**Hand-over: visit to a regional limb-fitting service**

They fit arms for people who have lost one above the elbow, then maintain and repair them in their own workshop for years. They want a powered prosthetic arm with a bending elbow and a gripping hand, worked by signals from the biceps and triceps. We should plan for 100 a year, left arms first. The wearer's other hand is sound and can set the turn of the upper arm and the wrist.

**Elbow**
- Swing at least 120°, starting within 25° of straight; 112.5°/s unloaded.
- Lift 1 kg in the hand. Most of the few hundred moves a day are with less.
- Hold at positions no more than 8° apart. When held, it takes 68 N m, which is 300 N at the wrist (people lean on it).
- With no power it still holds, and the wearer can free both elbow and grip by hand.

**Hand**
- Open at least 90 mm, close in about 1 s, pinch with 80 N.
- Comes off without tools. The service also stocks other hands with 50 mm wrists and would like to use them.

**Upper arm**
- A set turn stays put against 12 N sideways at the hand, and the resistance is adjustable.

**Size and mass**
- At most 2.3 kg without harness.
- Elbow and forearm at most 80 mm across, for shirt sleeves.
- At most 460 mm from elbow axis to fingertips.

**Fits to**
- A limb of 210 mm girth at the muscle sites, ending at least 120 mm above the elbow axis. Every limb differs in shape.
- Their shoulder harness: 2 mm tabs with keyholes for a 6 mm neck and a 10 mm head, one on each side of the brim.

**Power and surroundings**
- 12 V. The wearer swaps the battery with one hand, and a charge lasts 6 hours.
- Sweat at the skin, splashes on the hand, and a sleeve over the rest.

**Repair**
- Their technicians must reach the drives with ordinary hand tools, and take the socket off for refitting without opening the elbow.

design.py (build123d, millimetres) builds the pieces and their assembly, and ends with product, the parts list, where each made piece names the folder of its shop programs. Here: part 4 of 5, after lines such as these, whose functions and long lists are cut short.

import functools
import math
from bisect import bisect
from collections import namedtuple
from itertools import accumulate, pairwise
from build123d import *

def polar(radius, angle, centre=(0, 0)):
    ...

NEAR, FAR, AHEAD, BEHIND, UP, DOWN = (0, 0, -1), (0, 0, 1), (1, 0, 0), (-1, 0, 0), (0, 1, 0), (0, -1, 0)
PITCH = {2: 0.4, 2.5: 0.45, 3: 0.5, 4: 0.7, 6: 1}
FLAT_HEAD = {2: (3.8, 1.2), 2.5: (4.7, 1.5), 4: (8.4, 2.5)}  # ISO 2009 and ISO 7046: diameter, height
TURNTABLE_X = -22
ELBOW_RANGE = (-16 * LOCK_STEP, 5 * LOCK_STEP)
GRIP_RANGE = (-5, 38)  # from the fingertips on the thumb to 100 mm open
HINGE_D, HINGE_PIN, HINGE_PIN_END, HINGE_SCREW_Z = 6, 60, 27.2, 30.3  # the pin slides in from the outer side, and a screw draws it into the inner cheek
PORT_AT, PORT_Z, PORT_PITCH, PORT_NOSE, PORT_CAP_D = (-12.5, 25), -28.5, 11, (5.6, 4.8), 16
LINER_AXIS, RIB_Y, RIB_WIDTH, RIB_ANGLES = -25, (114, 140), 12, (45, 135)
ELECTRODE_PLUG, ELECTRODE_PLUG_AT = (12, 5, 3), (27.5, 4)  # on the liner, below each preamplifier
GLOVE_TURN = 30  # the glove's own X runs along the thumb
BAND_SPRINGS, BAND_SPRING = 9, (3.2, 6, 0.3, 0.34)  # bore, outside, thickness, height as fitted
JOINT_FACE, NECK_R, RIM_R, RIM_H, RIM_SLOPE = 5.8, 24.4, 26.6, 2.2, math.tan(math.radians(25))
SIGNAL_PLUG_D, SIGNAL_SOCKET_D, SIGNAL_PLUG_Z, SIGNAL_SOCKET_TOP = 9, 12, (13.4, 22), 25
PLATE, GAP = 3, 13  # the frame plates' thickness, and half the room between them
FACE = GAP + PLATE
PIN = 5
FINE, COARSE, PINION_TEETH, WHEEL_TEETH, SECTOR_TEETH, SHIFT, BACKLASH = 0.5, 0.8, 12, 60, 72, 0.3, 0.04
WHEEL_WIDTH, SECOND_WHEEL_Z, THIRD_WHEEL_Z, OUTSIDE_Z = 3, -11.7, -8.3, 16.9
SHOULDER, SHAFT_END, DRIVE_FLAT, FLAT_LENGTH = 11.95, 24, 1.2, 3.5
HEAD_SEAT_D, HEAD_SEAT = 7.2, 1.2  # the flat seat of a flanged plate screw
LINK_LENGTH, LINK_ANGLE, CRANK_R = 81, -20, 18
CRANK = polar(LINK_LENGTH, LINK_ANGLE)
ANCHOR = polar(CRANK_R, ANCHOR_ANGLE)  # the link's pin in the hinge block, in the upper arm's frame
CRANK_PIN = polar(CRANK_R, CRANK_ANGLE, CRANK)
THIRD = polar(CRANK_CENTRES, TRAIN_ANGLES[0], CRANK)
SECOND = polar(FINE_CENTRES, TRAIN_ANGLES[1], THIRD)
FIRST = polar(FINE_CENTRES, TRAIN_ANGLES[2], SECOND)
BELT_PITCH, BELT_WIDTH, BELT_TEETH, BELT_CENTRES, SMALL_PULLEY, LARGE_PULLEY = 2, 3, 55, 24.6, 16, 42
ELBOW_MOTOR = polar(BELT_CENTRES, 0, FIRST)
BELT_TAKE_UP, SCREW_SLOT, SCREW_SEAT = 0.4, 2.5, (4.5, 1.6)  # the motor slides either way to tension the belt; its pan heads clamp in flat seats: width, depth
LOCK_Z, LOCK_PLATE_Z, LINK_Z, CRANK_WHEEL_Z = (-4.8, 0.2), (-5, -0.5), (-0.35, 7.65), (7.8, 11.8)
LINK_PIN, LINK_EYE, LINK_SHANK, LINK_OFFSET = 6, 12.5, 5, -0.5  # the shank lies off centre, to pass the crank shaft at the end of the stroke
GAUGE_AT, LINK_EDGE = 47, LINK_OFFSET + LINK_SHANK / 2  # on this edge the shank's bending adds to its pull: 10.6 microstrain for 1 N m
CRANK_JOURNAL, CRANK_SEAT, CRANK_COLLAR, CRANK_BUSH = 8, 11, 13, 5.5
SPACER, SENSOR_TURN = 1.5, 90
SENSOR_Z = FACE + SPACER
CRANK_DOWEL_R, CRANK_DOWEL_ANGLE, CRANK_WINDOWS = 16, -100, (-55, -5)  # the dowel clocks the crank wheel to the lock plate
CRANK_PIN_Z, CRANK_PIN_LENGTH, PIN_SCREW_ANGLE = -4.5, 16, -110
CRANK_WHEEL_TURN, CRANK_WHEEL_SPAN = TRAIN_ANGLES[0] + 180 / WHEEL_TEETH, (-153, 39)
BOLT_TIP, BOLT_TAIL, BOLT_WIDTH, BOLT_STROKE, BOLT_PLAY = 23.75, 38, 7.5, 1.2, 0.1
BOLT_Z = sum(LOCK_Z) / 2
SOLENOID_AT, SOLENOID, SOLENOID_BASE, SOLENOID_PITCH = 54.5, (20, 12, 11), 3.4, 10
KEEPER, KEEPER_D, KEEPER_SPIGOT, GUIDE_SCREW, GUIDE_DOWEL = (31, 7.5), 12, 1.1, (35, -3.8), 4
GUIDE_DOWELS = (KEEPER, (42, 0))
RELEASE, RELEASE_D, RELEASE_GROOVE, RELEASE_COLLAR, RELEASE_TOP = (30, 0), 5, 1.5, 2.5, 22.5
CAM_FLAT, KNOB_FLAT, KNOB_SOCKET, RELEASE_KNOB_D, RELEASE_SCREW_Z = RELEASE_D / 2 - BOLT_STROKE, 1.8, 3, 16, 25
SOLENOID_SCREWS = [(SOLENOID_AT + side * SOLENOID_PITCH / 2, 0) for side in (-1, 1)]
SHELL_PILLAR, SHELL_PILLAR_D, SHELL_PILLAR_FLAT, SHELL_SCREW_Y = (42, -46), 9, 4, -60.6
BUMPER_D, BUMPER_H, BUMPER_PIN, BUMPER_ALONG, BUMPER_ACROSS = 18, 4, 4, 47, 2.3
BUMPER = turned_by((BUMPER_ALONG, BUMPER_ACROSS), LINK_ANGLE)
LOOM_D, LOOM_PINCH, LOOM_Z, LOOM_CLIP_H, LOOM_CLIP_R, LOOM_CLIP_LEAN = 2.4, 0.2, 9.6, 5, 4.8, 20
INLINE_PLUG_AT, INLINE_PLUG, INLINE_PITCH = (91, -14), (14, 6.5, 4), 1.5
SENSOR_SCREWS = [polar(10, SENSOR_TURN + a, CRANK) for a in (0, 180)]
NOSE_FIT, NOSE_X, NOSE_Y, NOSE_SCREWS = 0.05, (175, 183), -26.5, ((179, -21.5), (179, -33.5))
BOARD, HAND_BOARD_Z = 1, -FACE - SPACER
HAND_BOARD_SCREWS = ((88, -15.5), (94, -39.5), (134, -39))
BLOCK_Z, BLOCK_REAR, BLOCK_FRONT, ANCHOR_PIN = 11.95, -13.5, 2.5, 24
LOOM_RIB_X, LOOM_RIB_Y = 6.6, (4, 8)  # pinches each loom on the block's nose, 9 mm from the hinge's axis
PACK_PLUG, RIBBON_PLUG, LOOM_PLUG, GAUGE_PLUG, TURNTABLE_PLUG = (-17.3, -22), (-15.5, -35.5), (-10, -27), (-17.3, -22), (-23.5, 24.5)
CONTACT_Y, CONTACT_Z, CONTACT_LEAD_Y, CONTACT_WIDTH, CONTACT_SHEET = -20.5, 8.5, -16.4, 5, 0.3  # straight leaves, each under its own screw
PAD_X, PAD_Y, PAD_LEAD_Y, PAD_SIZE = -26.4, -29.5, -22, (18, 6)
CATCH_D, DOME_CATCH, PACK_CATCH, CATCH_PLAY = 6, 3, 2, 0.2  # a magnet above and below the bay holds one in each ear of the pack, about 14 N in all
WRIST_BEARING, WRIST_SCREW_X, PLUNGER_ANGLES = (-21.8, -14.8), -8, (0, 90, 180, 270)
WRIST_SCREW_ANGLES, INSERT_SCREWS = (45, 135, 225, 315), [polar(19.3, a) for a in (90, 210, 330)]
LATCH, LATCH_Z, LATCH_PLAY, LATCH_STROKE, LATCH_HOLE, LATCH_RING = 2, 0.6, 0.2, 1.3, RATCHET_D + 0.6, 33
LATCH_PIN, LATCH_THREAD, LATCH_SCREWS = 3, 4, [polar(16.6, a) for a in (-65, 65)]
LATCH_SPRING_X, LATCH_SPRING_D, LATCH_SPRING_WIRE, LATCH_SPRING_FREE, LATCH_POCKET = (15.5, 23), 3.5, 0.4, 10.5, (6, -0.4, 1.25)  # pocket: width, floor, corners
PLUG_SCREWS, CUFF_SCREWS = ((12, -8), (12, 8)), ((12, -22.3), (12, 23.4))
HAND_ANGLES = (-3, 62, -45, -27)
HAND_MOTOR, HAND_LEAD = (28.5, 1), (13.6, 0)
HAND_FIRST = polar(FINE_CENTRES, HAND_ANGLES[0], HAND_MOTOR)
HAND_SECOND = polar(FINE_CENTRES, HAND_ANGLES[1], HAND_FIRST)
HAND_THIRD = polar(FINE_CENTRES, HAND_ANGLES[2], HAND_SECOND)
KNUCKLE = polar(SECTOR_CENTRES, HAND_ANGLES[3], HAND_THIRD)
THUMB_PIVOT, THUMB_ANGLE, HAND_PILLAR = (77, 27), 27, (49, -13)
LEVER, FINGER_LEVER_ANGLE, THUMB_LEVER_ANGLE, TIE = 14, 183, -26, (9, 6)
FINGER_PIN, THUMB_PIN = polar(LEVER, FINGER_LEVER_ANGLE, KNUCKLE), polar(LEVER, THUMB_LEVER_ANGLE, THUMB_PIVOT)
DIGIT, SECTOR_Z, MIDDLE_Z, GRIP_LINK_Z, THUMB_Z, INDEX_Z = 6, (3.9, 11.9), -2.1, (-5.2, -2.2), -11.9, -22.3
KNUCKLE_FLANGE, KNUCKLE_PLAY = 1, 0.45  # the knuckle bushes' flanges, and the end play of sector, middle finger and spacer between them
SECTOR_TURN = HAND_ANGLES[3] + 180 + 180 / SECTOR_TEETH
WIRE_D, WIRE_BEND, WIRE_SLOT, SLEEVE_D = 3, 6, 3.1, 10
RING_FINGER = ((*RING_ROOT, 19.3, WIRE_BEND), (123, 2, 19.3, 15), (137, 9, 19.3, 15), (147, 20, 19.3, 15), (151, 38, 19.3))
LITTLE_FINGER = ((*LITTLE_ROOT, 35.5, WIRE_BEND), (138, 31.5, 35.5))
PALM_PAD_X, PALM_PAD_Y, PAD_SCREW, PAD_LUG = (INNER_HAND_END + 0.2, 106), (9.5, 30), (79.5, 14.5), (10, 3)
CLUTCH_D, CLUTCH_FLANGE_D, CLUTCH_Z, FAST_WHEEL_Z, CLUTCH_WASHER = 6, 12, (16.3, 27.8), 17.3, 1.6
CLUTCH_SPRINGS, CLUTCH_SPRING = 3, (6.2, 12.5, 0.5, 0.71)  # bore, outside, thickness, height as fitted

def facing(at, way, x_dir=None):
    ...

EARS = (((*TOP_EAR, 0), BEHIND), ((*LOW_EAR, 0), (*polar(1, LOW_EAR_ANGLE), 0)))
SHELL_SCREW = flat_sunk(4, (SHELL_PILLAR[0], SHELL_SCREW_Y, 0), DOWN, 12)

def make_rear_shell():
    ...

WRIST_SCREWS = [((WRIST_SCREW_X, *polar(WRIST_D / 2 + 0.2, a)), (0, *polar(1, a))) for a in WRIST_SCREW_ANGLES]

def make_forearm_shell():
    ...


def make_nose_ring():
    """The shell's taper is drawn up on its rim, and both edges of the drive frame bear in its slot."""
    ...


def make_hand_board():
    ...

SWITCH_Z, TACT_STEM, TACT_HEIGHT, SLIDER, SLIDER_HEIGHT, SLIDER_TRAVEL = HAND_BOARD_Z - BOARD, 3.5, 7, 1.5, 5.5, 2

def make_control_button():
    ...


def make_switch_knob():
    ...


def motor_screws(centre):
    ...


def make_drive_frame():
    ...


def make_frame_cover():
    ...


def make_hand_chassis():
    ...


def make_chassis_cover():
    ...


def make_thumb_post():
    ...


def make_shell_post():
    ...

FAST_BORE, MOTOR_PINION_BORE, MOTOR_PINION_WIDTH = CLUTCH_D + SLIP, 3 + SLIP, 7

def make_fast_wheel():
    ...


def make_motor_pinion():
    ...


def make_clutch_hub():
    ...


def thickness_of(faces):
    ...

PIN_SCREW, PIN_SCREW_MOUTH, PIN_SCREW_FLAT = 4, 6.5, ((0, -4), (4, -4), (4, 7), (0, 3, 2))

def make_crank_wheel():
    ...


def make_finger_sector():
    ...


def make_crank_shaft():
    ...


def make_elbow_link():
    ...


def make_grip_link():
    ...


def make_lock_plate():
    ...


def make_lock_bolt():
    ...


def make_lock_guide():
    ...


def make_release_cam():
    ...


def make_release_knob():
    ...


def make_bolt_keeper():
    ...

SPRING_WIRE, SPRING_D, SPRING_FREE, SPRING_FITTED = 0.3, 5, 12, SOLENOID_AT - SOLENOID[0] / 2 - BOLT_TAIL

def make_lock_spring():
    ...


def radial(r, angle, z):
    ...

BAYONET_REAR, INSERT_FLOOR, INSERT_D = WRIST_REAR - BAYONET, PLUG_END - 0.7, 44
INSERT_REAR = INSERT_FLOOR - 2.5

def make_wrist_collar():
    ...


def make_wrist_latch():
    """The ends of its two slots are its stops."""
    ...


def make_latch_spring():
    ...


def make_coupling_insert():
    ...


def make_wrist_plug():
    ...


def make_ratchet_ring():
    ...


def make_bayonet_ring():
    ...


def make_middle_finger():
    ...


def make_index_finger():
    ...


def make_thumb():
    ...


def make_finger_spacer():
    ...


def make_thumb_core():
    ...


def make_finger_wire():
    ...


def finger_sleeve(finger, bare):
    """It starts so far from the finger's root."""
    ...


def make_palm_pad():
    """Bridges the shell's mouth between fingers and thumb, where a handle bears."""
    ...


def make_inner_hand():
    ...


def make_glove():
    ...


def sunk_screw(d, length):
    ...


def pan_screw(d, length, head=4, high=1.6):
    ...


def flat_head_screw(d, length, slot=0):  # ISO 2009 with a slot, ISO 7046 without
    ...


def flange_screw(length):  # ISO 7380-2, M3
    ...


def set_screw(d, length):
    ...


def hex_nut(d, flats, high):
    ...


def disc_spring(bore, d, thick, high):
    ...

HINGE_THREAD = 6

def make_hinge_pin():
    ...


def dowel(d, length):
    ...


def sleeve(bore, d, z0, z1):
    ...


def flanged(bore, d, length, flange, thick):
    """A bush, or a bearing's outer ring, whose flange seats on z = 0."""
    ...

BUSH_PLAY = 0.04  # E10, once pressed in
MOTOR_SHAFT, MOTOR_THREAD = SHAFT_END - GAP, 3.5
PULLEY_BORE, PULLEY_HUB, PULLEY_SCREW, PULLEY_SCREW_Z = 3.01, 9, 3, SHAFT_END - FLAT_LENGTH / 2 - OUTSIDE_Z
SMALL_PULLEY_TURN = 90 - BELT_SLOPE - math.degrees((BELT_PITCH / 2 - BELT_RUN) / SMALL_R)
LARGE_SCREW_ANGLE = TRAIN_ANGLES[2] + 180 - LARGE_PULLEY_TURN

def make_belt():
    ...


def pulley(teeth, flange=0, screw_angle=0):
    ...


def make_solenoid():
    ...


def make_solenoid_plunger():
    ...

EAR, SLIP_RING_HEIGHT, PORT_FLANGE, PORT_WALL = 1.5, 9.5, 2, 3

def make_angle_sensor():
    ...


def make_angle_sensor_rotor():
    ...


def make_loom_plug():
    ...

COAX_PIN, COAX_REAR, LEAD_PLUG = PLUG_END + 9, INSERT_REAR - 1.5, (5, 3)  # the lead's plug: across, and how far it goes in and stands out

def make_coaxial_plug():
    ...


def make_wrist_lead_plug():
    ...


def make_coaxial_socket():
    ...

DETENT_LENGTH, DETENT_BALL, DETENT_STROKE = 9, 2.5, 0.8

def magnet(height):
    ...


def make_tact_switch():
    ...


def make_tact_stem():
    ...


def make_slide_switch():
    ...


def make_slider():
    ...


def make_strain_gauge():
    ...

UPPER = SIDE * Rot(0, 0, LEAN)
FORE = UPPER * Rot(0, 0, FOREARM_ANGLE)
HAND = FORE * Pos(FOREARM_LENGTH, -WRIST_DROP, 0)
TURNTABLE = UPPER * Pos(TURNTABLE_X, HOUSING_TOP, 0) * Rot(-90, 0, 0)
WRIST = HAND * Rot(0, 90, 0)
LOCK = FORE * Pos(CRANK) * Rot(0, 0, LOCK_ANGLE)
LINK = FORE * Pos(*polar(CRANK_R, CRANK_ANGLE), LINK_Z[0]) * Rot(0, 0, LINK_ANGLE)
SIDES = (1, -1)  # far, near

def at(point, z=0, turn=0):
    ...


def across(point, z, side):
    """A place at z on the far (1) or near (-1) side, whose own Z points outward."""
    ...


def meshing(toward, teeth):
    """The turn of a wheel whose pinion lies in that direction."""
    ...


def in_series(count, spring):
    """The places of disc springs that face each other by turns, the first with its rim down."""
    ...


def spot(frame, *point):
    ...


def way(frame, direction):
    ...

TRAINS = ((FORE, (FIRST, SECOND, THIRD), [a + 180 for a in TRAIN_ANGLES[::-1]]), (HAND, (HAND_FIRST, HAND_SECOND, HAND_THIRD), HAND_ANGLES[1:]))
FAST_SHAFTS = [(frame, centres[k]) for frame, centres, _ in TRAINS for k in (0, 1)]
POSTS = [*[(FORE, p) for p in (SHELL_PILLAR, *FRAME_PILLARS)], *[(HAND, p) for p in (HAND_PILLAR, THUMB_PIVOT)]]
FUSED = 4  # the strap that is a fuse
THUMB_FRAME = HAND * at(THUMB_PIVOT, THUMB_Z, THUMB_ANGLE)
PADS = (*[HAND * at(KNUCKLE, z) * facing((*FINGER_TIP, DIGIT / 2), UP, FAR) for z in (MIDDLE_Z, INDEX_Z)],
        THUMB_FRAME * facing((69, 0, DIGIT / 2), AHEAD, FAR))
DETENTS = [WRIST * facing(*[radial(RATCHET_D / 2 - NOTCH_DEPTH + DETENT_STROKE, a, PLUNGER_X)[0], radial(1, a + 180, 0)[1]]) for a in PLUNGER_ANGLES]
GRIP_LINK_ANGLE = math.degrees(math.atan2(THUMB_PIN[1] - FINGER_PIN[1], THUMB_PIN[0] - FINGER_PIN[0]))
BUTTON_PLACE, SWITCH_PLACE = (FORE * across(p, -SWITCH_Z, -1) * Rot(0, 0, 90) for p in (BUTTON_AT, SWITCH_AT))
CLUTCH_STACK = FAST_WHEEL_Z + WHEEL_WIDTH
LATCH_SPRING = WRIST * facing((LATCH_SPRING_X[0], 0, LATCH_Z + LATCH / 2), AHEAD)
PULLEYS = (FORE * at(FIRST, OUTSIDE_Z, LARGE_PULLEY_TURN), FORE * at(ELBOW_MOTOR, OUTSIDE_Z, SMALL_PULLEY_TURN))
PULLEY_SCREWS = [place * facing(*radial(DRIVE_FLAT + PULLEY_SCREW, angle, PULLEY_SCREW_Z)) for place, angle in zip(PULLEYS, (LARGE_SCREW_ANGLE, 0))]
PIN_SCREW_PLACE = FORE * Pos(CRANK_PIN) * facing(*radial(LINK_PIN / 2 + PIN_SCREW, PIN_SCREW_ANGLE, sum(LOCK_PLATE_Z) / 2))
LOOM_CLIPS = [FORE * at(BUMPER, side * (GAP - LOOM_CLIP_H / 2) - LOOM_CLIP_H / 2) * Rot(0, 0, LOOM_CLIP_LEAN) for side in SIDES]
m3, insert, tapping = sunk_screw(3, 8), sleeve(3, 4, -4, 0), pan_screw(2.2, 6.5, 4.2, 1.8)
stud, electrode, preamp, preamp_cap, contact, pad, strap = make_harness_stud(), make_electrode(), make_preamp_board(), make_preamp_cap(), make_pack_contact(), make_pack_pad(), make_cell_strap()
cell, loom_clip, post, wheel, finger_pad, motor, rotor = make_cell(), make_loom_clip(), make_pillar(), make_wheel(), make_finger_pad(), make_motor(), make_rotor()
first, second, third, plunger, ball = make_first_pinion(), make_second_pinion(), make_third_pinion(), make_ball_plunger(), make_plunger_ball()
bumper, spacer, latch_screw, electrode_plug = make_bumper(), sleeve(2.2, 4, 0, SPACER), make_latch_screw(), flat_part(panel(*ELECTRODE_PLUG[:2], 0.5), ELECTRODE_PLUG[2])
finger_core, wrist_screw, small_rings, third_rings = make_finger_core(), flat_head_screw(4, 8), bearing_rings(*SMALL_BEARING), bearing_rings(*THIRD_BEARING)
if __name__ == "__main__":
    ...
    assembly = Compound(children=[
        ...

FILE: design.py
        *[UPPER * facing((PAD_X, PAD_Y, side * CONTACT_Z), AHEAD, UP) * pad for side in SIDES],  # Pack pad
        *[UPPER * facing(*ear) * magnet(PACK_CATCH) for ear in EARS],  # Pack magnet
        LINK * make_elbow_link(),  # Elbow link-1
        *[LINK * Pos(x, 0, 0) * sleeve(LINK_PIN + BUSH_PLAY, LINK_PIN + 2, 0, thickness_of(LINK_Z)) for x in (0, LINK_LENGTH)],  # Link bush
        LINK * facing((GAUGE_AT, LINK_EDGE, thickness_of(LINK_Z) / 2), UP, AHEAD) * make_strain_gauge(),  # Strain gauge-1
        FORE * Pos(0, 0, HINGE_PIN_END) * make_hinge_pin(),  # Hinge pin-1
        FORE * Pos(0, 0, HINGE_SCREW_Z) * m3,  # Hinge screw-1
        FORE * Pos(0, 0, GAP) * make_drive_frame(),  # Drive frame-1
        FORE * Pos(0, 0, -FACE) * make_frame_cover(),  # Frame cover-1
        FORE * at(BUMPER, -FACE) * dowel(BUMPER_PIN, 2 * FACE),  # Bumper pin-1
        *[FORE * at(BUMPER, sum(LINK_Z) / 2 - below) * bumper for below in (0, BUMPER_H)],  # Bumper
        *[place * loom_clip for place in LOOM_CLIPS],  # Loom clip
        FORE * at(INLINE_PLUG_AT, FACE) * make_loom_plug(),  # Loom plug-1
        FORE * Pos(SHELL_PILLAR) * make_shell_post(),  # Shell post-1
        *[frame * Pos(p) * post for frame, p in POSTS[1:4]],  # Pillar
        HAND * Pos(THUMB_PIVOT) * make_thumb_post(),  # Thumb post-1
        *[frame * across(p, FACE - HEAD_SEAT, side) * flange_screw(8) for side in SIDES for frame, p in POSTS],  # Plate screw
        *[FORE * across(CRANK, GAP, side) * flanged(CRANK_JOURNAL + BUSH_PLAY, CRANK_JOURNAL + 2, CRANK_BUSH, 15, 1) for side in SIDES],  # Crank bush
        FORE * at(CRANK, 0, SENSOR_TURN) * make_crank_shaft(),  # Crank shaft-1
        FORE * at(CRANK, CRANK_WHEEL_Z[0], CRANK_WHEEL_TURN) * make_crank_wheel(),  # Crank wheel-1
        LOCK * Pos(0, 0, LOCK_PLATE_Z[0]) * make_lock_plate(),  # Lock plate-1
        FORE * at(polar(CRANK_DOWEL_R, CRANK_DOWEL_ANGLE, CRANK), CRANK_PIN_Z) * dowel(PIN, CRANK_PIN_LENGTH),  # Crank dowel-1
        FORE * at(CRANK_PIN, CRANK_PIN_Z) * dowel(LINK_PIN, CRANK_PIN_LENGTH),  # Crank pin-1
        PIN_SCREW_PLACE * set_screw(2.5, PIN_SCREW),  # Crank pin screw-1
        FORE * at(CRANK, SENSOR_Z, SENSOR_TURN) * make_angle_sensor(),  # Angle sensor-1
        FORE * at(CRANK, SENSOR_Z, SENSOR_TURN) * make_angle_sensor_rotor(),  # Angle sensor rotor-1
        *[FORE * at(p, FACE) * spacer for p in SENSOR_SCREWS],  # Sensor spacer
        *[FORE * at(p, SENSOR_Z + EAR) * pan_screw(2, 6) for p in SENSOR_SCREWS],  # Sensor screw
        LOCK * make_lock_guide(),  # Lock guide-1
        *[LOCK * at(p, FACE - 8) * dowel(GUIDE_DOWEL, 8) for p in GUIDE_DOWELS],  # Guide dowel
        LOCK * at(GUIDE_SCREW, FACE) * m3,  # Guide screw-1
        LOCK * Pos(0, 0, LOCK_Z[0]) * make_lock_bolt(),  # Lock bolt-1
        LOCK * Pos(KEEPER) * make_bolt_keeper(),  # Bolt keeper-1
        LOCK * across(KEEPER, FACE - HEAD_SEAT, -1) * flange_screw(16),  # Keeper screw-1
        LOCK * Pos(RELEASE) * make_release_cam(),  # Release cam-1
        LOCK * Pos(RELEASE) * make_release_knob(),  # Release knob-1
        LOCK * at(RELEASE, RELEASE_SCREW_Z) * pan_screw(2, 6),  # Release screw-1
        LOCK * facing((BOLT_TAIL, 0, BOLT_Z), AHEAD) * make_lock_spring(),  # Lock spring-1
        LOCK * facing((BOLT_TAIL, 0, BOLT_Z), AHEAD) * make_solenoid_plunger(),  # Solenoid plunger-1
        LOCK * facing((SOLENOID_AT, 0, SOLENOID_BASE), NEAR, BEHIND) * make_solenoid(),  # Solenoid-1
        *[LOCK * at(p, FACE) * sunk_screw(2, 14) for p in SOLENOID_SCREWS],  # Solenoid screw
        *[frame * at(centres[0], 0, toward[0]) * first for frame, centres, toward in TRAINS],  # First pinion
        *[frame * at(centres[1], 0, toward[1]) * second for frame, centres, toward in TRAINS],  # Second pinion
        *[frame * at(centres[2], 0, toward[2]) * third for frame, centres, toward in TRAINS],  # Third pinion
        *[frame * at(centres[k + 1], z, meshing(toward[k] + 180, WHEEL_TEETH)) * wheel for frame, centres, toward in TRAINS for k, z in enumerate((SECOND_WHEEL_Z, THIRD_WHEEL_Z))],  # Wheel
        *[frame * across(p, GAP, side) * small_rings[0] for side in SIDES for frame, p in FAST_SHAFTS],  # Small bearing
        *[frame * across(p, GAP, side) * small_rings[1] for side in SIDES for frame, p in FAST_SHAFTS],  # Small inner ring
        *[FORE * across(THIRD, GAP, side) * third_rings[0] for side in SIDES],  # Third bearing
        *[FORE * across(THIRD, GAP, side) * third_rings[1] for side in SIDES],  # Third inner ring
        FORE * at(ELBOW_MOTOR, GAP) * motor,  # Elbow motor-1
        FORE * at(ELBOW_MOTOR, GAP, SMALL_PULLEY_TURN) * rotor,  # Elbow rotor-1
        HAND * at(HAND_MOTOR, GAP) * motor,  # Hand motor-1
        HAND * at(HAND_MOTOR, GAP) * rotor,  # Hand rotor-1
        *[FORE * at(p, FACE - SCREW_SEAT[1]) * pan_screw(2, 4) for p in motor_screws(ELBOW_MOTOR)],  # Elbow motor screw
        *[HAND * at(p, FACE) * sunk_screw(2, 6) for p in motor_screws(HAND_MOTOR)],  # Motor screw
        PULLEYS[0] * pulley(LARGE_PULLEY, screw_angle=LARGE_SCREW_ANGLE),  # Large pulley-1
        PULLEYS[1] * pulley(SMALL_PULLEY, 13),  # Small pulley-1
        *[place * set_screw(2, PULLEY_SCREW) for place in PULLEY_SCREWS],  # Pulley screw
        FORE * at(FIRST, OUTSIDE_Z) * make_belt(),  # Belt-1
        FORE * make_nose_ring(),  # Nose ring-1
        *[FORE * at(p, GAP) * insert for p in NOSE_SCREWS],  # Nose insert
        *[FORE * at(p, FACE) * m3 for p in NOSE_SCREWS],  # Nose screw
        FORE * across((0, 0), -HAND_BOARD_Z, -1) * make_hand_board(),  # Hand board-1
        *[FORE * across(p, FACE, -1) * spacer for p in HAND_BOARD_SCREWS],  # Board spacer
        *[FORE * across(p, -SWITCH_Z, -1) * pan_screw(2, 5) for p in HAND_BOARD_SCREWS],  # Hand board screw
        BUTTON_PLACE * make_tact_switch(),  # Tact switch-1
        BUTTON_PLACE * make_tact_stem(),  # Tact stem-1
        BUTTON_PLACE * make_control_button(),  # Control button-1
        SWITCH_PLACE * make_slide_switch(),  # Slide switch-1
        SWITCH_PLACE * Pos(0, -SLIDER_TRAVEL / 2, 1.05) * make_slider(),  # Slider-1
        SWITCH_PLACE * Pos(0, -SLIDER_TRAVEL / 2, 0) * make_switch_knob(),  # Switch knob-1
        FORE * make_rear_shell(),  # Rear shell-1
        FORE * make_forearm_shell(),  # Forearm shell-1
        FORE * facing(SHELL_SCREW.at, DOWN, AHEAD) * flat_head_screw(4, 16, 1.2),  # Shell screw-1
        WRIST * make_wrist_collar(),  # Wrist collar-1
        *[HAND * facing(*place) * wrist_screw for place in WRIST_SCREWS],  # Wrist screw
        WRIST * Pos(0, 0, LATCH_Z) * make_wrist_latch(),  # Wrist latch-1
        LATCH_SPRING * make_latch_spring(),  # Latch spring-1
        *[WRIST * at(p, LATCH_Z) * latch_screw for p in LATCH_SCREWS],  # Latch screw
        *[place * plunger for place in DETENTS],  # Ball plunger
        *[place * ball for place in DETENTS],  # Plunger ball
        WRIST * Pos(0, 0, WRIST_BEARING[0]) * sleeve(23.9, 32, 0, 7),  # Wrist bearing-1
        WRIST * Pos(0, 0, WRIST_BEARING[0]) * sleeve(20, 23.8, 0, 7),  # Wrist inner ring-1
        WRIST * Pos(0, 0, BAYONET_REAR) * make_bayonet_ring(),  # Bayonet ring-1
        WRIST * make_coupling_insert(),  # Coupling insert-1
        *[WRIST * across(p, -INSERT_REAR, -1) * sunk_screw(2.5, 12) for p in INSERT_SCREWS],  # Coupling screw
        WRIST * make_coaxial_plug(),  # Coaxial plug-1
        WRIST * Pos(0, 0, COAX_REAR) * make_wrist_lead_plug(),  # Wrist lead plug-1
        WRIST * make_coaxial_socket(),  # Coaxial socket-1
        WRIST * make_wrist_plug(),  # Wrist plug-1
        WRIST * make_ratchet_ring(),  # Ratchet ring-1
        HAND * Pos(0, 0, GAP) * make_hand_chassis(),  # Hand chassis-1
        HAND * Pos(0, 0, -FACE) * make_chassis_cover(),  # Chassis cover-1
        HAND * Pos(HAND_LEAD) * sleeve(3, 4.2, -FACE, -GAP),  # Hand grommet-1
        *[HAND * across(p, FACE, side) * m3 for side in SIDES for p in PLUG_SCREWS],  # Plug screw
        *[HAND * across(HAND_THIRD, GAP, side) * flanged(4 + BUSH_PLAY, 5.5, 4, 9.5, 1) for side in SIDES],  # Third bush
        *[HAND * across(KNUCKLE, GAP, side) * flanged(PIN + BUSH_PLAY, PIN + 2, 4, 11, KNUCKLE_FLANGE) for side in SIDES],  # Knuckle bush
        HAND * at(HAND_MOTOR, SHAFT_END - MOTOR_PINION_WIDTH, HAND_ANGLES[0]) * make_motor_pinion(),  # Motor pinion-1
        HAND * at(HAND_FIRST) * make_clutch_hub(),  # Clutch hub-1
        HAND * at(HAND_FIRST, FAST_WHEEL_Z, meshing(HAND_ANGLES[0] + 180, WHEEL_TEETH)) * make_fast_wheel(),  # Fast wheel-1
        HAND * at(HAND_FIRST, CLUTCH_STACK) * sleeve(6.4, 12, 0, CLUTCH_WASHER),  # Clutch washer-1
        *[HAND * at(HAND_FIRST, CLUTCH_STACK + CLUTCH_WASHER) * place * disc_spring(*CLUTCH_SPRING) for place in in_series(CLUTCH_SPRINGS, CLUTCH_SPRING)],  # Clutch spring
        HAND * at(HAND_FIRST, CLUTCH_STACK + CLUTCH_WASHER + CLUTCH_SPRINGS * CLUTCH_SPRING[-1]) * hex_nut(CLUTCH_D, 10, 3),  # Clutch nut-1
        HAND * at(KNUCKLE, -23) * dowel(PIN, 40),  # Knuckle pin-1
        HAND * at(KNUCKLE, SECTOR_Z[0], SECTOR_TURN) * make_finger_sector(),  # Finger sector-1
        HAND * at(KNUCKLE, MIDDLE_Z) * make_middle_finger(),  # Middle finger-1
        HAND * at(KNUCKLE, INDEX_Z) * make_index_finger(),  # Index finger-1
        HAND * at(KNUCKLE) * make_finger_spacer(),  # Finger spacer-1
        HAND * at(KNUCKLE) * at(TIE, INDEX_Z) * dowel(4, 26),  # Tie pin-1
        HAND * at(FINGER_PIN, FACE - 22) * dowel(4, 22),  # Finger pin-1
        HAND * at(FINGER_PIN, GRIP_LINK_Z[0], GRIP_LINK_ANGLE) * make_grip_link(),  # Grip link-1
        *[HAND * Pos(p) * sleeve(4 + BUSH_PLAY, 5, *GRIP_LINK_Z) for p in (FINGER_PIN, THUMB_PIN)],  # Grip link bush
        THUMB_FRAME * make_thumb(),  # Thumb-1
        HAND * at(THUMB_PIN, THUMB_Z) * dowel(4, 10),  # Thumb pin-1
        *[THUMB_FRAME * Pos(0, 0, DIGIT / 2) * across((0, 0), -DIGIT / 2, -side) * flanged(6 + BUSH_PLAY, 8, 4, 12, 1) for side in SIDES],  # Thumb bush
        *[place * finger_pad for place in PADS],  # Finger pad
        *[HAND * Pos(0, 0, z - MIDDLE_Z) * finger_core for z in (MIDDLE_Z, INDEX_Z)],  # Finger core
        HAND * make_thumb_core(),  # Thumb core-1
        HAND * make_finger_wire(),  # Finger wire-1
        HAND * finger_sleeve(RING_FINGER, WIRE_BEND + 0.5),  # Ring sleeve-1
        HAND * finger_sleeve(LITTLE_FINGER, 13),  # Little sleeve-1
        HAND * make_inner_hand(),  # Inner hand-1
        HAND * make_palm_pad(),  # Palm pad-1
        *[HAND * across(PAD_SCREW, FACE + PAD_LUG[1], side) * pan_screw(3, 6, 5.6, 2.4) for side in SIDES],  # Pad screw
        *[HAND * facing((x, y, 0), (0, y, 0)) * sunk_screw(2, 6) for x, y in CUFF_SCREWS],  # Cuff screw
        HAND * Rot(0, 0, GLOVE_TURN) * make_glove(),  # Glove-1
    ])

    def made(name, material, finish, **more):
        return {name: {"folder": name.lower().replace(" ", "_"), "material": material, "finish": finish, **more}}

    def unit(what, material, finish, grams, *threads, **more):
        return {"bought": what, "material": material, "finish": finish, "grams": grams, **({"threads": list(threads)} if threads else {}), **more}

    def thread(d, start, end, male=False):
        return {"male": male, "d": d, "pitch": PITCH[d], "from": list(start), "to": list(end)}

    def n(name, *numbers):
        return [f"{name}-{k}" for k in numbers or (1,)]

    def every(name, count):
        return n(name, *range(1, count + 1))

    def one_each(*names):
        return [f"{name}-1" for name in names]

    def joined(how, copies, to):
        return [[copy, to, how] for copy in copies]

    def hinge(name, on, moves, frame, point, axis=FAR, **more):
        return {"name": name, "type": "hinge", "on": on, "moves": moves, "at": spot(frame, *point), "axis": way(frame, axis), **more}

    def slide(name, moves, frame, axis, stroke, point=(0, 0, 0), **more):
        return {**hinge(name, "forearm", moves, frame, point, axis, range=[0, stroke], **more), "type": "slide"}

    def put(copies, frame=None, side=None, travel=30):
        return {"put": copies, **({"from": way(frame, side), "travel": travel} if frame else {})}

    def along(copies, frame, *moves):
        return {"put": copies, "path": [way(frame, move) for move in moves]}

    def group(name, *steps):
        return {"group": name, "steps": list(steps)}

    def lead(d, colour, *stops):
        return {"d": d, "finish": f"{colour} plastic", "through": [[on, spot(frame, *point), way(frame, Vector(heading).normalized())] for on, frame, point, heading in stops]}

    def bearings(frame, side, *numbers):
        return [put(n("Small bearing", k) + n("Small inner ring", k), frame, side, 8) for k in numbers]

    def gear_train(frame, k):
        """The third wheel goes on its shaft, then the two fast shafts drop into the far plate."""
        return [put(n("Wheel", 2 * k), frame, NEAR, 12),
                group(f"second shaft {k}", put(n("Second pinion", k)), put(n("Wheel", 2 * k - 1), frame, NEAR, 10)), put([f"@second shaft {k}"], frame, NEAR, 35),
                put(n("First pinion", k), frame, NEAR, 40)]

    def inline_pole(number):
        return INLINE_PLUG_AT[0] + INLINE_PLUG[0] / 2, INLINE_PLUG_AT[1] + (number - 2.5) * INLINE_PITCH, FACE + INLINE_PLUG[2] / 2

    def coiled_lead(site, side):
        """From the plug on the liner, five turns down the room under it, to the turntable's socket. It is 350 mm long; 306 let the liner stand clear of the brim."""
        radius, top, pitch, turns = 10, 64, 6, 5
        centre, start = (side * 15, 0), 90 - side * 90
        coil = [("socket", TURNTABLE, (*polar(radius, start + 90 * k, centre), top - pitch * k / 4), (*polar(math.tau * radius, start + 90 * k + 90), -pitch)) for k in range(1, 4 * turns)]
        return [("socket", UPPER * site, (ELECTRODE_PLUG_AT[0] + ELECTRODE_PLUG[0] / 2, ELECTRODE_PLUG_AT[1], ELECTRODE_PLUG[2] / 2), AHEAD),
                ("socket", TURNTABLE, (LINER_AXIS - TURNTABLE_X + side * 30.5, side * 4, top + 16), NEAR), *coil,
                ("socket", TURNTABLE, (side * 1.5, side * 1.5, SIGNAL_SOCKET_TOP), NEAR)]

    def over_hinge(side):
        """A loom runs up the outside of its board, down the block's front and through the rib, and rolls in a free bow, 53.5 mm long, from there to its clip."""
        return [("housing", UPPER, (LOOM_PLUG[0] + 2, LOOM_PLUG[1], side * 21.2), (1, 1.5, 0)), ("housing", UPPER, (-7.7, -13, side * 21.1), (-0.15, 1, 0)), ("housing", UPPER, (-10, -1, side * 21.05), UP),
                ("housing", UPPER, (-4.5, 13, side * 21.1), (0.3, 1, 0)), ("housing", UPPER, (0, 26, side * 18), (1, 0.7, -side * 0.9)), ("housing", UPPER, (6.3, 22, side * LOOM_Z), (0.2, -1, -side * 0.3)),
                *[("housing", UPPER, (LOOM_RIB_X + LOOM_D / 2 - LOOM_PINCH, y, side * LOOM_Z), DOWN) for y in LOOM_RIB_Y[::-1]], ("housing", UPPER, (11, -8, side * LOOM_Z), (1, -1, 0)),
                ("forearm", FORE, (31, -16.5, side * LOOM_Z), (1, 0.7, 0)), *[("forearm", LOOM_CLIPS[side < 0], (x, LOOM_CLIP_R, LOOM_CLIP_H / 2), AHEAD) for x in (-4, 4)],
                ("forearm", FORE, (61, -5, side * 13.5), (1, 0.1, side * 0.6))]

    ALUMINIUM, GEAR_STEEL, SKIN, FOREARM_SKIN, GLOVE_SKIN = "aluminium 6061-T6", "alloy steel 42CrMo4", "#d8ac80 plastic", "#bfa78c plastic", "#d4b080 silicone"
    MOTOR = "coreless DC motor 22 x 34, 12 V, 8200 rpm, 17 mN m rated, 45 mN m at stall"
    BACKLOCK_MOTOR = MOTOR.replace("8200", "6200") + ", with roller backlock"
    SLIP_RING, SENSOR = "capsule slip ring 12.5 x 13, 6 rings, 1 A", "hollow-shaft potentiometer 10k, 4 mm D bore, 340 degrees"
    PULL = "pull solenoid 12 V, 3 W, frame 20 x 12 x 11, plunger with a grooved end"
    COAX, DETENT = "coaxial wrist connector, 2 poles, 3 A", "ball plunger M4 x 9, slot, steel, heavy spring, 12 to 18 N"
    TACT, SLIDE = "push switch 6 x 6, surface mount, stem 7 high, 3.5 N", "slide switch DPDT, 9 x 3.6 x 3.5, surface mount, slider on top, 2 mm travel"
    SIGNAL_PAIR, PTFE = "round connector 9 mm, 6 poles, keyed, push-in", "steel-backed, PTFE-lined, 250 MPa at rest"
    MOTOR_THREADS = [thread(2, (*p, 0), (*p, -MOTOR_THREAD)) for p in motor_screws((0, 0))]
    STANDARD = {"ISO10642 M3x8": ("Flange screw", "Dome screw", "Hinge screw", "Guide screw", "Nose screw", "Plug screw"),
                "ISO10642 M4x10": ("Stud screw",), "ISO10642 M2.5x12": ("Coupling screw",),
                "ISO10642 M2x6": ("Motor screw", "Disc screw", "Cuff screw"), "ISO10642 M2x14": ("Solenoid screw",),
                "ISO7045 M2x4": ("Slip ring screw", "Elbow motor screw"), "ISO7045 M2x5": ("Hand board screw",), "ISO7045 M2x6": ("Release screw", "Sensor screw"), "ISO7045 M3x6": ("Pad screw",),
                "ISO4762 M3x16": ("Band screw",), "TAPPING 2.2x6.5": ("Hatch screw", "Contact screw", "Board screw"),
                "ISO4032 M2": ("Electrode nut",), "ISO4026 M2.5x4": ("Crank pin screw",), "ISO4026 M2x3": ("Pulley screw",), "ISO4035 M6": ("Clutch nut",), "ISO7089 M6": ("Clutch washer",),
                "INSERT M3x4": ("Housing insert", "Nose insert"), "BEARING 6804": ("Wrist bearing", "Wrist inner ring"),
                "MAGNET 6x3": ("Dome magnet",), "MAGNET 6x2": ("Pack magnet",), "ISO2338 4x32": ("Bumper pin",)}
    HARD_PINS = {"Knuckle pin": (PIN, 40), "Anchor pin": (LINK_PIN, ANCHOR_PIN), "Stop pin": (PIN, 2 * FACE), "Crank pin": (LINK_PIN, CRANK_PIN_LENGTH), "Crank dowel": (PIN, CRANK_PIN_LENGTH),
                 "Tie pin": (4, 26), "Finger pin": (4, 22), "Thumb pin": (4, 10), "Guide dowel": (GUIDE_DOWEL, 8)}
    CLUTCH = [*one_each("Clutch hub", "Fast wheel", "Clutch washer"), *every("Clutch spring", CLUTCH_SPRINGS), *n("Clutch nut")]
    SLEEVES = one_each("Ring sleeve", "Little sleeve")
    BALLS = [f"ball {k}" for k, _ in enumerate(DETENTS, 1)]
    CORE_WAY = (*polar(1, 105), 0)  # from the fingers' pad side
    UP_ARM = 149  # the way that the elbow's two halves part, in the forearm's frame

    product = {
        "name": "Myoelectric above-elbow arm",
        "yearly": 100,
        "pieces": {
            **made("Outer socket", "PA12", SKIN), **made("Inner socket", "PA12", "#c07a45 plastic"), **made("Hatch", "PA12", "#9a9088 plastic"),
            **made("Harness stud", "stainless steel 303", "stainless steel"), **made("Electrode", "stainless steel 316", "stainless steel"),
            **made("Preamp board", "FR4", "green"), **made("Preamp cap", "PA12", "black plastic"),
            **made("Lamination collar", ALUMINIUM, "grey anodised aluminium"), **made("Connector disc", "acetal (POM)", "black plastic"),
            **made("Friction band", "aluminium 7075-T6", "#c49c78 anodised aluminium"), **made("Band lining", "acetal (POM)", "#cdbfb0 plastic"),
            **made("Turntable flange", "aluminium 7075-T6", "grey anodised aluminium"),
            **made("Housing", "PA12", "#bd957c plastic"), **made("Dome", "PA12", "#b5a394 plastic"), **made("Port cap", "silicone", "black rubber"),
            **made("Hinge block", "aluminium 7075-T6", "aluminium"), **made("Bumper", "rubber", "black rubber"), **made("Loom clip", "PA12", "white plastic"),
            **made("Bridge board", "FR4", "green"), **made("Control board", "FR4", "green"), **made("Hand board", "FR4", "green"),
            **made("Pack contact", "phosphor bronze", "nickel", flexible=True), **made("Pack pad", "phosphor bronze", "nickel"), **made("Cell strap", "stainless steel 304", "stainless steel"),
            **made("Pack case", "PA12", "#b5a394 plastic"), **made("Pack lid", "PA12", "#b5a394 plastic"),
            **made("Elbow link", GEAR_STEEL, "steel"), **made("Drive frame", "aluminium 7075-T6", "aluminium"), **made("Frame cover", "aluminium 7075-T6", "aluminium"),
            **made("Shell post", ALUMINIUM, "aluminium"), **made("Pillar", ALUMINIUM, "aluminium"), **made("Thumb post", "stainless steel 303", "stainless steel"),
            **made("Crank shaft", GEAR_STEEL, "steel"), **made("Crank wheel", GEAR_STEEL, "steel"), **made("Lock plate", GEAR_STEEL, "nickel"),
            **made("Lock guide", "aluminium 7075-T6", "grey anodised aluminium"), **made("Lock bolt", GEAR_STEEL, "nickel"), **made("Bolt keeper", "aluminium 7075-T6", "aluminium"),
            **made("Lock spring", "stainless steel 304", "stainless steel"), **made("Release cam", "stainless steel 303", "stainless steel"), **made("Release knob", "PA12", FOREARM_SKIN),
            **made("First pinion", GEAR_STEEL, "steel"), **made("Second pinion", GEAR_STEEL, "steel"), **made("Third pinion", GEAR_STEEL, "steel"), **made("Wheel", GEAR_STEEL, "steel"),
            **made("Nose ring", "PA12", "white plastic"), **made("Control button", "acetal (POM)", "#c0201c plastic"), **made("Switch knob", "PA12", "black plastic"),
            **made("Rear shell", "PA12", FOREARM_SKIN), **made("Forearm shell", "PA12", FOREARM_SKIN),
            **made("Wrist collar", ALUMINIUM, "grey anodised aluminium"), **made("Coupling insert", ALUMINIUM, "aluminium"), **made("Wrist plug", "aluminium 7075-T6", "grey anodised aluminium"),
            **made("Ratchet ring", "stainless steel 420", "stainless steel"), **made("Bayonet ring", "stainless steel 304", "stainless steel"),
            **made("Wrist latch", "stainless steel 304", "stainless steel"), **made("Latch spring", "stainless steel 304", "stainless steel"),
            **made("Clutch hub", "stainless steel 303", "stainless steel"),
            **made("Hand chassis", "aluminium 7075-T6", "aluminium"), **made("Chassis cover", "aluminium 7075-T6", "aluminium"),
            **made("Motor pinion", "stainless steel 303", "stainless steel"), **made("Fast wheel", "brass C360", "brass"), **made("Finger sector", GEAR_STEEL, "steel"),
            **made("Middle finger", "aluminium 7075-T6", "aluminium"), **made("Index finger", "aluminium 7075-T6", "aluminium"), **made("Thumb", "aluminium 7075-T6", "aluminium"),
            **made("Finger spacer", ALUMINIUM, "aluminium"), **made("Grip link", GEAR_STEEL, "steel"),
            **made("Finger core", "PA12", SKIN), **made("Thumb core", "PA12", SKIN), **made("Palm pad", "PA12", SKIN),
            **made("Finger wire", "stainless spring steel 301", "stainless steel"),
            **made("Finger pad", "silicone", GLOVE_SKIN), **made("Inner hand", "PA12", SKIN), **made("Glove", "silicone", GLOVE_SKIN),
            **{name: {"bought": what} for what, names in STANDARD.items() for name in names},
            **{name: unit(f"hardened dowel pin {d} m6 x {length}, steel, ISO 8734", "hardened steel, 60 HRC", "ground steel", round(0.00617 * d * d * length, 2)) for name, (d, length) in HARD_PINS.items()},
            "Hinge pin": unit("hardened dowel pin with M3 thread, 6 m6 x 60, steel, ISO 8735", "hardened steel, 60 HRC", "ground steel", 12.9, thread(3, (0, 0, 0), (0, 0, -HINGE_THREAD))),
            **{name: unit(f"flanged button head screw M3 x {length}, ISO 7380-2, steel 10.9", "steel", "blackened steel", grams, thread(3, (0, 0, 0), (0, 0, -length), True))
               for name, length, grams in (("Plate screw", 8, 0.65), ("Keeper screw", 16, 1))},
            **{name: unit(f"{drive} countersunk screw M{d} x {length}, {standard}, stainless", "stainless steel", "stainless steel", grams, thread(d, (0, 0, -FLAT_HEAD[d][1]), (0, 0, -length), True))
               for drive, standard, screws in (("slotted", "ISO 2009", (("Shell screw", 4, 16, 1.6), ("Housing screw", 2.5, 16, 0.6))),
                                               ("cross-recessed", "ISO 7046", (("Wrist screw", 4, 8, 1), ("Port screw", 2, 5, 0.15)))) for name, d, length, grams in screws},
            "Clutch spring": unit("disc spring DIN 2093 B, 12.5 x 6.2 x 0.5, free height 0.85, 177 N as fitted", "spring steel", "blackened steel", 0.36),
            "Band spring": unit("disc spring 6 x 3.2 x 0.3, free height 0.45, stainless, 117 N as fitted", "stainless spring steel", "stainless steel", 0.05),
            "Latch screw": unit("slotted shoulder screw M2 x 4, shoulder 3 x 2.1, head 5, stainless", "stainless steel", "stainless steel", 0.4, thread(2, (0, 0, 0), (0, 0, -LATCH_THREAD), True)),
            "Electrode plug": unit("wire-to-wire connector, 3 poles, 1 A, keyed, both halves", "pa6", "white plastic", 0.2),
            **{name: unit("silicone sponge tube 3 x 10, cut to length", "foam", "white foam", grams) for name, grams in (("Ring sleeve", 1.8), ("Little sleeve", 1.2))},
            "Turntable plug": unit(SIGNAL_PAIR + ", plug", "pa6", "black plastic", 0.6), "Turntable socket": unit(SIGNAL_PAIR + ", panel socket", "pa6", "black plastic", 1.2),
            "Loom plug": unit("wire-to-wire connector, 4 poles, 3 A, latched, both halves", "pa6", "white plastic", 0.5),
            "Wrist lead plug": unit("cable plug 5 mm, 2 poles, 3 A, keyed", "pa6", "black plastic", 0.2),
            "Elbow motor": unit(MOTOR, "steel", "black steel", 62, *MOTOR_THREADS), "Elbow rotor": unit(MOTOR, "steel", "steel", 2),
            "Hand motor": unit(BACKLOCK_MOTOR, "steel", "black steel", 66, *MOTOR_THREADS), "Hand rotor": unit(BACKLOCK_MOTOR, "steel", "steel", 2),
            "Solenoid": unit(PULL, "zinc steel", "zinc steel", 10, *[thread(2, (side * SOLENOID_PITCH / 2, 0, 0), (side * SOLENOID_PITCH / 2, 0, 1.5)) for side in SIDES]),
            "Solenoid plunger": unit(PULL, "steel", "steel", 1.9),
            "Slip ring": unit(SLIP_RING, "pa6", "black plastic", 2.5), "Slip ring rotor": unit(SLIP_RING, "pa6", "black plastic", 0.7),
            "Angle sensor": unit(SENSOR, "pa6", "blue plastic", 1.2), "Angle sensor rotor": unit(SENSOR, "pom", "white plastic", 0.15),
            "Strain gauge": unit("strain gauge, full bridge, 1000 ohm, with solder terminals", "polyimide", "amber plastic", 0.02),
            "Port": unit("panel socket, 4 pins, 1 A, flange with two M2 threads", "brass", "nickel", 1.5, *[thread(2, (side * PORT_PITCH / 2, 0, 0), (side * PORT_PITCH / 2, 0, PORT_FLANGE)) for side in SIDES]),
            "Coaxial plug": unit(COAX, "pa6", "black plastic", 1.5), "Coaxial socket": unit(COAX, "pa6", "black plastic", 1),
            "Ball plunger": unit(DETENT, "mild steel", "blackened steel", 0.67, thread(4, (0, 0, -DETENT_LENGTH), (0, 0, 0), True)), "Plunger ball": unit(DETENT, "hardened steel", "steel", 0.064),
            "Tact switch": unit(TACT, "pa6", "black plastic", 0.25), "Tact stem": unit(TACT, "pom", "grey plastic", 0.06),
            "Slide switch": unit(SLIDE, "zinc steel", "zinc steel", 0.2), "Slider": unit(SLIDE, "pom", "black plastic", 0.01),
            "Cell": unit("NiMH cell 2/3 AAA, 1.2 V, 400 mAh, high rate", "nickel-plated steel", "green plastic", 7.5),
            "Pack fuse": unit("PTC battery strap fuse 15 V, 2.6 A, 21 x 5 x 0.8", "nickel", "nickel", 0.3),
            "Belt": unit("timing belt round-tooth 2 mm, 3 wide, endless, 110 long, 55 teeth", "rubber", "black rubber", 0.4, flexible=True),
            **{name: unit(f"timing pulley GT2, {kind}, 3 mm belt, bore 3, hub with M2 set screw", "aluminium 6061", "aluminium", grams,
                          thread(2, *[radial(r, angle, PULLEY_SCREW_Z)[0] for r in (PULLEY_HUB / 2, PULLEY_BORE / 2)]))
               for name, kind, grams, angle in (("Large pulley", "42 teeth", 4.9, LARGE_SCREW_ANGLE), ("Small pulley", "16 teeth, flanged", 1.3, 0))},
            **{name: unit("flanged ball bearing F623ZZ, 3 x 10 x 4, 220 N at rest", "bearing steel", "steel", grams) for name, grams in (("Small bearing", 1.3), ("Small inner ring", 0.5))},
            **{name: unit("flanged ball bearing F624ZZ, 4 x 13 x 5, 490 N at rest", "bearing steel", "steel", grams) for name, grams in (("Third bearing", 2.6), ("Third inner ring", 0.9))},
            "Hinge bush": unit(f"flanged plain bush 6 x 8 x 8, flange 12, {PTFE}", "steel", "steel", 1.8),
            "Crank bush": unit(f"flanged plain bush 8 x 10 x 5.5, flange 15, {PTFE}", "steel", "steel", 1.9),
            "Knuckle bush": unit("flanged plain bush 5 x 7 x 4, flange 11, bronze", "bronze", "bronze", 1.1),
            "Third bush": unit("flanged plain bush 4 x 5.5 x 4, flange 9.5, bronze", "bronze", "bronze", 0.8),
            "Thumb bush": unit("flanged plain bush 6 x 8 x 4, flange 12, bronze", "bronze", "bronze", 1.3),
            "Link bush": unit(f"plain bush 6 x 8 x 8, {PTFE}", "steel", "steel", 1.3), "Grip link bush": unit("plain bush 4 x 5 x 3, bronze", "bronze", "bronze", 0.18),
            "Turntable grommet": unit("silicone cable sleeve 4.8 x 6.2", "silicone", "black rubber", 0.12), "Hand grommet": unit("silicone cable sleeve 3 x 4.2", "silicone", "black rubber", 0.02),
            **{name: unit("round spacer M2 x 1.5, bore 2.2, outside 4, nylon", "pa6", "white plastic", 0.015) for name in ("Board spacer", "Sensor spacer")}},
        "bodies": {
            "socket": one_each("Outer socket"),
            "housing": [*one_each("Housing", "Slip ring", "Friction band", "Band lining", "Band screw", "Turntable flange", "Turntable grommet", "Port", "Port cap", "Hinge block", "Anchor pin", "Bridge board",
                                  "Control board", "Dome", "Pack case", "Pack lid", "Pack fuse"),
                        *[copy for name in ("Slip ring screw", "Housing insert", "Housing screw", "Port screw", "Hinge bush", "Stop pin", "Dome screw", "Dome magnet", "Pack contact",
                                            "Contact screw", "Pack pad", "Pack magnet") for copy in every(name, 2)],
                        *every("Band spring", BAND_SPRINGS), *every("Flange screw", 6), *every("Board screw", 4), *every("Cell", 10), *every("Cell strap", 8)],
            "link": [*one_each("Elbow link", "Strain gauge"), *every("Link bush", 2)],
            "forearm": [*one_each("Drive frame", "Hinge pin", "Frame cover", "Shell post", "Angle sensor", "Lock guide", "Guide screw", "Bolt keeper", "Keeper screw", "Lock spring", "Solenoid",
                                  "Elbow motor", "Belt", "Nose ring", "Hand board", "Tact switch", "Slide switch", "Rear shell", "Forearm shell", "Shell screw", "Wrist collar",
                                  "Wrist bearing", "Wrist inner ring", "Bayonet ring", "Coupling insert", "Coaxial plug", "Wrist lead plug", "Hinge screw", "Bumper pin", "Loom plug", "Latch spring"),
                        *[copy for name in ("Pillar", "Crank bush", "Sensor spacer", "Sensor screw", "Guide dowel", "Solenoid screw", "Third bearing", "Elbow motor screw", "Nose insert", "Nose screw", "Loom clip", "Bumper", "Latch screw")
                          for copy in every(name, 2)],
                        *n("Plate screw", 1, 2, 3, 6, 7, 8), *n("Small bearing", 1, 2, 5, 6), *every("Board spacer", 3), *every("Hand board screw", 3), *every("Wrist screw", 4),
                        *every("Coupling screw", 3), *every("Ball plunger", len(BALLS))],
            "crank": one_each("Crank shaft", "Crank wheel", "Lock plate", "Crank dowel", "Crank pin", "Crank pin screw", "Angle sensor rotor"),
            "third shaft": [*n("Third pinion"), *n("Wheel", 2), *every("Third inner ring", 2)],
            "second shaft": [*n("Second pinion"), *n("Wheel"), *n("Small inner ring", 2, 6)],
            "first shaft": [*one_each("First pinion", "Large pulley", "Pulley screw"), *n("Small inner ring", 1, 5)],
            "elbow rotor": [*one_each("Elbow rotor", "Small pulley"), *n("Pulley screw", 2)],
            "bolt": one_each("Lock bolt", "Solenoid plunger"),
            "release": one_each("Release cam", "Release knob", "Release screw"),
            "button": one_each("Tact stem", "Control button"),
            "knob": one_each("Slider", "Switch knob"),
            "latch": n("Wrist latch"),
            **{name: n("Plunger ball", k) for k, name in enumerate(BALLS, 1)},
            "hand": [*one_each("Wrist plug", "Ratchet ring", "Coaxial socket", "Hand chassis", "Chassis cover", "Thumb post", "Hand motor", "Hand grommet", "Inner hand", "Palm pad", "Glove"),
                     *n("Pillar", 3), *n("Plate screw", 4, 5, 9, 10), *n("Small bearing", 3, 4, 7, 8), *every("Motor screw", 2), *every("Plug screw", 4), *every("Third bush", 2),
                     *every("Knuckle bush", 2), *every("Cuff screw", 2), *every("Pad screw", 2)],
            "fingers": [*one_each("Finger sector", "Knuckle pin", "Middle finger", "Index finger", "Finger spacer", "Tie pin", "Finger pin", "Finger wire", "Ring sleeve", "Little sleeve"),
                        *every("Finger pad", 2), *every("Finger core", 2)],
            "thumb": [*one_each("Thumb", "Thumb pin", "Thumb core"), *every("Thumb bush", 2), *n("Finger pad", 3)],
            "grip link": [*n("Grip link"), *every("Grip link bush", 2)],
            "hand third shaft": [*n("Third pinion", 2), *n("Wheel", 4)],
            "hand second shaft": [*n("Second pinion", 2), *n("Wheel", 3), *n("Small inner ring", 4, 8)],
            "hand first shaft": [*n("First pinion", 2), *CLUTCH, *n("Small inner ring", 3, 7)],
            "hand rotor": one_each("Hand rotor", "Motor pinion")},
        "joins": [
            *joined("glue", n("Lamination collar"), "Outer socket-1"), *joined("glue", every("Preamp cap", 2) + every("Electrode plug", 2), "Inner socket-1"),
            *joined("glue", n("Turntable plug"), "Slip ring rotor-1"), *joined("press", one_each("Turntable plug", "Connector disc"), "Turntable socket-1"),
            *joined("press", n("Turntable grommet"), "Turntable flange-1"), *joined("press", n("Hand grommet"), "Chassis cover-1"),
            *joined("press", every("Link bush", 2), "Elbow link-1"), *joined("press", every("Grip link bush", 2), "Grip link-1"),
            *joined("clamp", n("Friction band"), "Band lining-1"), *joined("clamp", n("Band lining"), "Turntable flange-1"),
            *joined("press", every("Housing insert", 2), "Housing-1"), *joined("glue", every("Dome magnet", 2), "Dome-1"), *joined("press", n("Port cap"), "Port-1"),
            *joined("press", [*every("Hinge bush", 2), *n("Anchor pin"), *every("Stop pin", 2)], "Hinge block-1"),
            *joined("press", every("Bumper", 2), "Bumper pin-1"), *joined("glue", every("Loom clip", 2), "Bumper pin-1"), *joined("glue", n("Loom plug"), "Drive frame-1"),
            *[[f"Pack magnet-{k}", f"Dome magnet-{k}", "magnet"] for k in (1, 2)],
            *joined("glue", [*n("Pack lid"), *every("Pack pad", 2), *every("Pack magnet", 2), *n("Cell strap", 2, 4, 5, 7)], "Pack case-1"), *joined("glue", n("Strain gauge"), "Elbow link-1"),
            *[[link, f"Cell-{k + j}", "weld"] for k, link in enumerate([*every("Cell strap", FUSED), "Pack fuse-1", *n("Cell strap", 5, 6, 7, 8)], 1) for j in (0, 1)],
            *joined("press", [*one_each("Bumper pin", "Crank bush", "Third bearing"), *n("Small bearing", 1, 2), *every("Guide dowel", 2)], "Drive frame-1"),
            *joined("press", [*n("Crank bush", 2), *n("Third bearing", 2), *n("Small bearing", 5, 6)], "Frame cover-1"),
            *joined("press", one_each("Crank wheel", "Lock plate"), "Crank shaft-1"), *joined("press", one_each("Crank wheel", "Lock plate"), "Crank dowel-1"),
            *joined("press", [*n("Wheel", 2), *every("Third inner ring", 2)], "Third pinion-1"), *joined("press", [*n("Wheel"), *n("Small inner ring", 2, 6)], "Second pinion-1"),
            *joined("press", n("Small inner ring", 1, 5), "First pinion-1"),
            *joined("press", every("Nose insert", 2), "Nose ring-1"), *joined("solder", one_each("Tact switch", "Slide switch"), "Hand board-1"),
            *joined("press", n("Control button"), "Tact stem-1"), *joined("press", n("Switch knob"), "Slider-1"),
            *joined("press", n("Wrist bearing"), "Wrist collar-1"), *joined("press", one_each("Coupling insert", "Wrist lead plug"), "Coaxial plug-1"),
            *joined("press", one_each("Ratchet ring", "Coaxial socket"), "Wrist plug-1"),
            *joined("press", [*n("Small bearing", 3, 4), *one_each("Third bush", "Knuckle bush")], "Hand chassis-1"),
            *joined("press", [*n("Small bearing", 7, 8), *n("Third bush", 2), *n("Knuckle bush", 2)], "Chassis cover-1"),
            *joined("press", one_each("Finger sector", "Middle finger", "Index finger"), "Knuckle pin-1"), *joined("press", one_each("Middle finger", "Index finger"), "Tie pin-1"),
            *joined("press", one_each("Finger sector", "Middle finger"), "Finger pin-1"), *joined("press", [*n("Thumb pin"), *every("Thumb bush", 2)], "Thumb-1"),
            *[[f"Finger pad-{k}", digit, "press"] for k, digit in enumerate(one_each("Middle finger", "Index finger", "Thumb"), 1)],
            *joined("glue", one_each("Finger core", "Finger wire"), "Middle finger-1"), *joined("glue", n("Finger core", 2), "Index finger-1"),
            *joined("glue", n("Thumb core"), "Thumb-1"), *joined("glue", SLEEVES, "Finger wire-1"),
            *joined("press", n("Wheel", 4), "Third pinion-2"), *joined("press", [*n("Wheel", 3), *n("Small inner ring", 4, 8)], "Second pinion-2"),
            *joined("press", [*n("Clutch hub"), *n("Small inner ring", 3, 7)], "First pinion-2"), *joined("glue", n("Motor pinion"), "Hand rotor-1")],
        "joints": [
            hinge("turntable", "socket", "housing", TURNTABLE, (0, 0, JOINT_FACE), holds_by=one_each("Band lining", "Lamination collar")),
            hinge("elbow", "housing", "forearm", UPPER, (0, 0, 0), range=[round(end, 2) for end in ELBOW_RANGE], after={"lock": BOLT_STROKE}),
            hinge("link", "housing", "link", UPPER, (*ANCHOR, 0)),
            hinge("crank", "forearm", "crank", FORE, (*CRANK, 0)),
            *[hinge(name, "forearm", name, FORE, (*p, 0)) for name, p in (("third shaft", THIRD), ("second shaft", SECOND), ("first shaft", FIRST), ("elbow rotor", ELBOW_MOTOR))],
            slide("lock", "bolt", LOCK, AHEAD, BOLT_STROKE, (BOLT_TAIL, 0, BOLT_Z)),
            hinge("release", "forearm", "release", LOCK, (*RELEASE, 0), holds_by=one_each("Release cam", "Lock bolt")),
            slide("button", "button", BUTTON_PLACE, NEAR, 0.25), slide("switch", "knob", SWITCH_PLACE, UP, SLIDER_TRAVEL, holds_by=one_each("Slider", "Slide switch")),
            hinge("wrist", "forearm", "hand", WRIST, (0, 0, 0), holds_by=one_each("Plunger ball", "Ratchet ring")),
            slide("wrist latch", "latch", LATCH_SPRING, FAR, LATCH_STROKE),
            *[slide(name, name, place, NEAR, DETENT_STROKE) for name, place in zip(BALLS, DETENTS)],
            hinge("grip", "hand", "fingers", HAND, (*KNUCKLE, 0), NEAR, range=list(GRIP_RANGE)),
            hinge("grip link", "fingers", "grip link", HAND, (*FINGER_PIN, 0)),
            hinge("thumb", "hand", "thumb", HAND, (*THUMB_PIVOT, 0)),
            *[hinge(name, "hand", name, HAND, (*p, 0))
              for name, p in (("hand third shaft", HAND_THIRD), ("hand second shaft", HAND_SECOND), ("hand first shaft", HAND_FIRST), ("hand rotor", HAND_MOTOR))]],
        # The hand has no angle sensor: at its stop, or on what it grips, the controller sees the motor's current reach the limit and cuts it within half a second.
        # It also cuts any run that lasts longer than two full strokes, and waits for the muscle to relax.
        # Two degrees past the elbow's range, the frame's arms meet a stop pin.
        "stops": [{"joint": "grip", "at": GRIP_RANGE[1], "between": one_each("Finger pin", "Hand chassis")},
                  *[{"joint": "wrist latch", "at": end, "between": one_each("Wrist latch", "Latch screw")} for end in (0, LATCH_STROKE)]],
        "loops": [{"between": ["link", "crank"], "at": spot(FORE, *CRANK_PIN, 0), "axis": way(FORE, FAR)},
                  {"between": ["grip link", "thumb"], "at": spot(HAND, *THUMB_PIN, 0), "axis": way(HAND, FAR)}],
        # Elbow 5 x 5 x 5 x 42/16 = 328:1, grip 6 x 5 x 5 x 5 = 750:1
        "couples": [
            *[{"follows": follows, "drive": drive, "ratio": -WHEEL_TEETH / PINION_TEETH, "between": [pinion, driver]} for follows, drive, pinion, driver in (
                ("third shaft", "crank", "Third pinion-1", "Crank wheel-1"), ("second shaft", "third shaft", "Second pinion-1", "Wheel-2"),
                ("first shaft", "second shaft", "First pinion-1", "Wheel-1"), ("hand second shaft", "hand third shaft", "Second pinion-2", "Wheel-4"),
                ("hand first shaft", "hand second shaft", "First pinion-2", "Wheel-3"), ("hand rotor", "hand first shaft", "Motor pinion-1", "Fast wheel-1"))],
            {"follows": "hand third shaft", "drive": "grip", "ratio": SECTOR_TEETH / PINION_TEETH, "between": ["Third pinion-2", "Finger sector-1"]},
            {"follows": "elbow rotor", "drive": "first shaft", "between": one_each("Small pulley", "Large pulley"), "belt": "Belt-1"}],
        "followers": [*[{"joint": name, "between": [f"Plunger ball-{k}", "Ratchet ring-1"], "toward": -1} for k, name in enumerate(BALLS, 1)],
                      {"joint": "lock", "between": one_each("Lock bolt", "Release cam"), "pushed": True},
                      {"joint": "glove thumb", "between": ["glove thumb", "Finger pad-3"], "pushed": True}],
        "slings": [["Glove-1", "hand", "fingers"]],
        "limbs": [{"name": "glove thumb", "of": "Glove-1", "box": [[84, -28, -40], [159, 20, 10]], "at": spot(HAND, *THUMB_PIVOT, 0), "axis": way(HAND, FAR), "range": [-6, 42]}],
        "bends": [[copy, "Elbow link-1"] for copy in every("Bumper", 2)],
        "springs": [{"copy": "Lock spring-1", "from": ["forearm", spot(LOCK, BOLT_TAIL + SPRING_FITTED, 0, BOLT_Z)], "to": ["bolt", spot(LOCK, BOLT_TAIL, 0, BOLT_Z)]},
                    {"copy": "Latch spring-1", "from": ["forearm", spot(LATCH_SPRING, 0, 0, thickness_of(LATCH_SPRING_X))], "to": ["latch", spot(LATCH_SPRING, 0, 0, 0)]}],
        "drives": [{"joint": "elbow", "by": one_each("Elbow motor", "Elbow rotor"), "rated": 4.3, "peak": 6.8, "speed": 150, "brake": True},
                   {"joint": "grip", "by": one_each("Hand motor", "Hand rotor"), "rated": 8, "peak": 13.7, "speed": 50, "brake": True},
                   {"joint": "lock", "by": one_each("Solenoid", "Solenoid plunger"), "rated": 2, "peak": 3, "speed": 30}],
        "tools": [{"on": "Hand chassis-1", "at": spot(HAND, 140, 42, -8), "payload_kg": 1}],
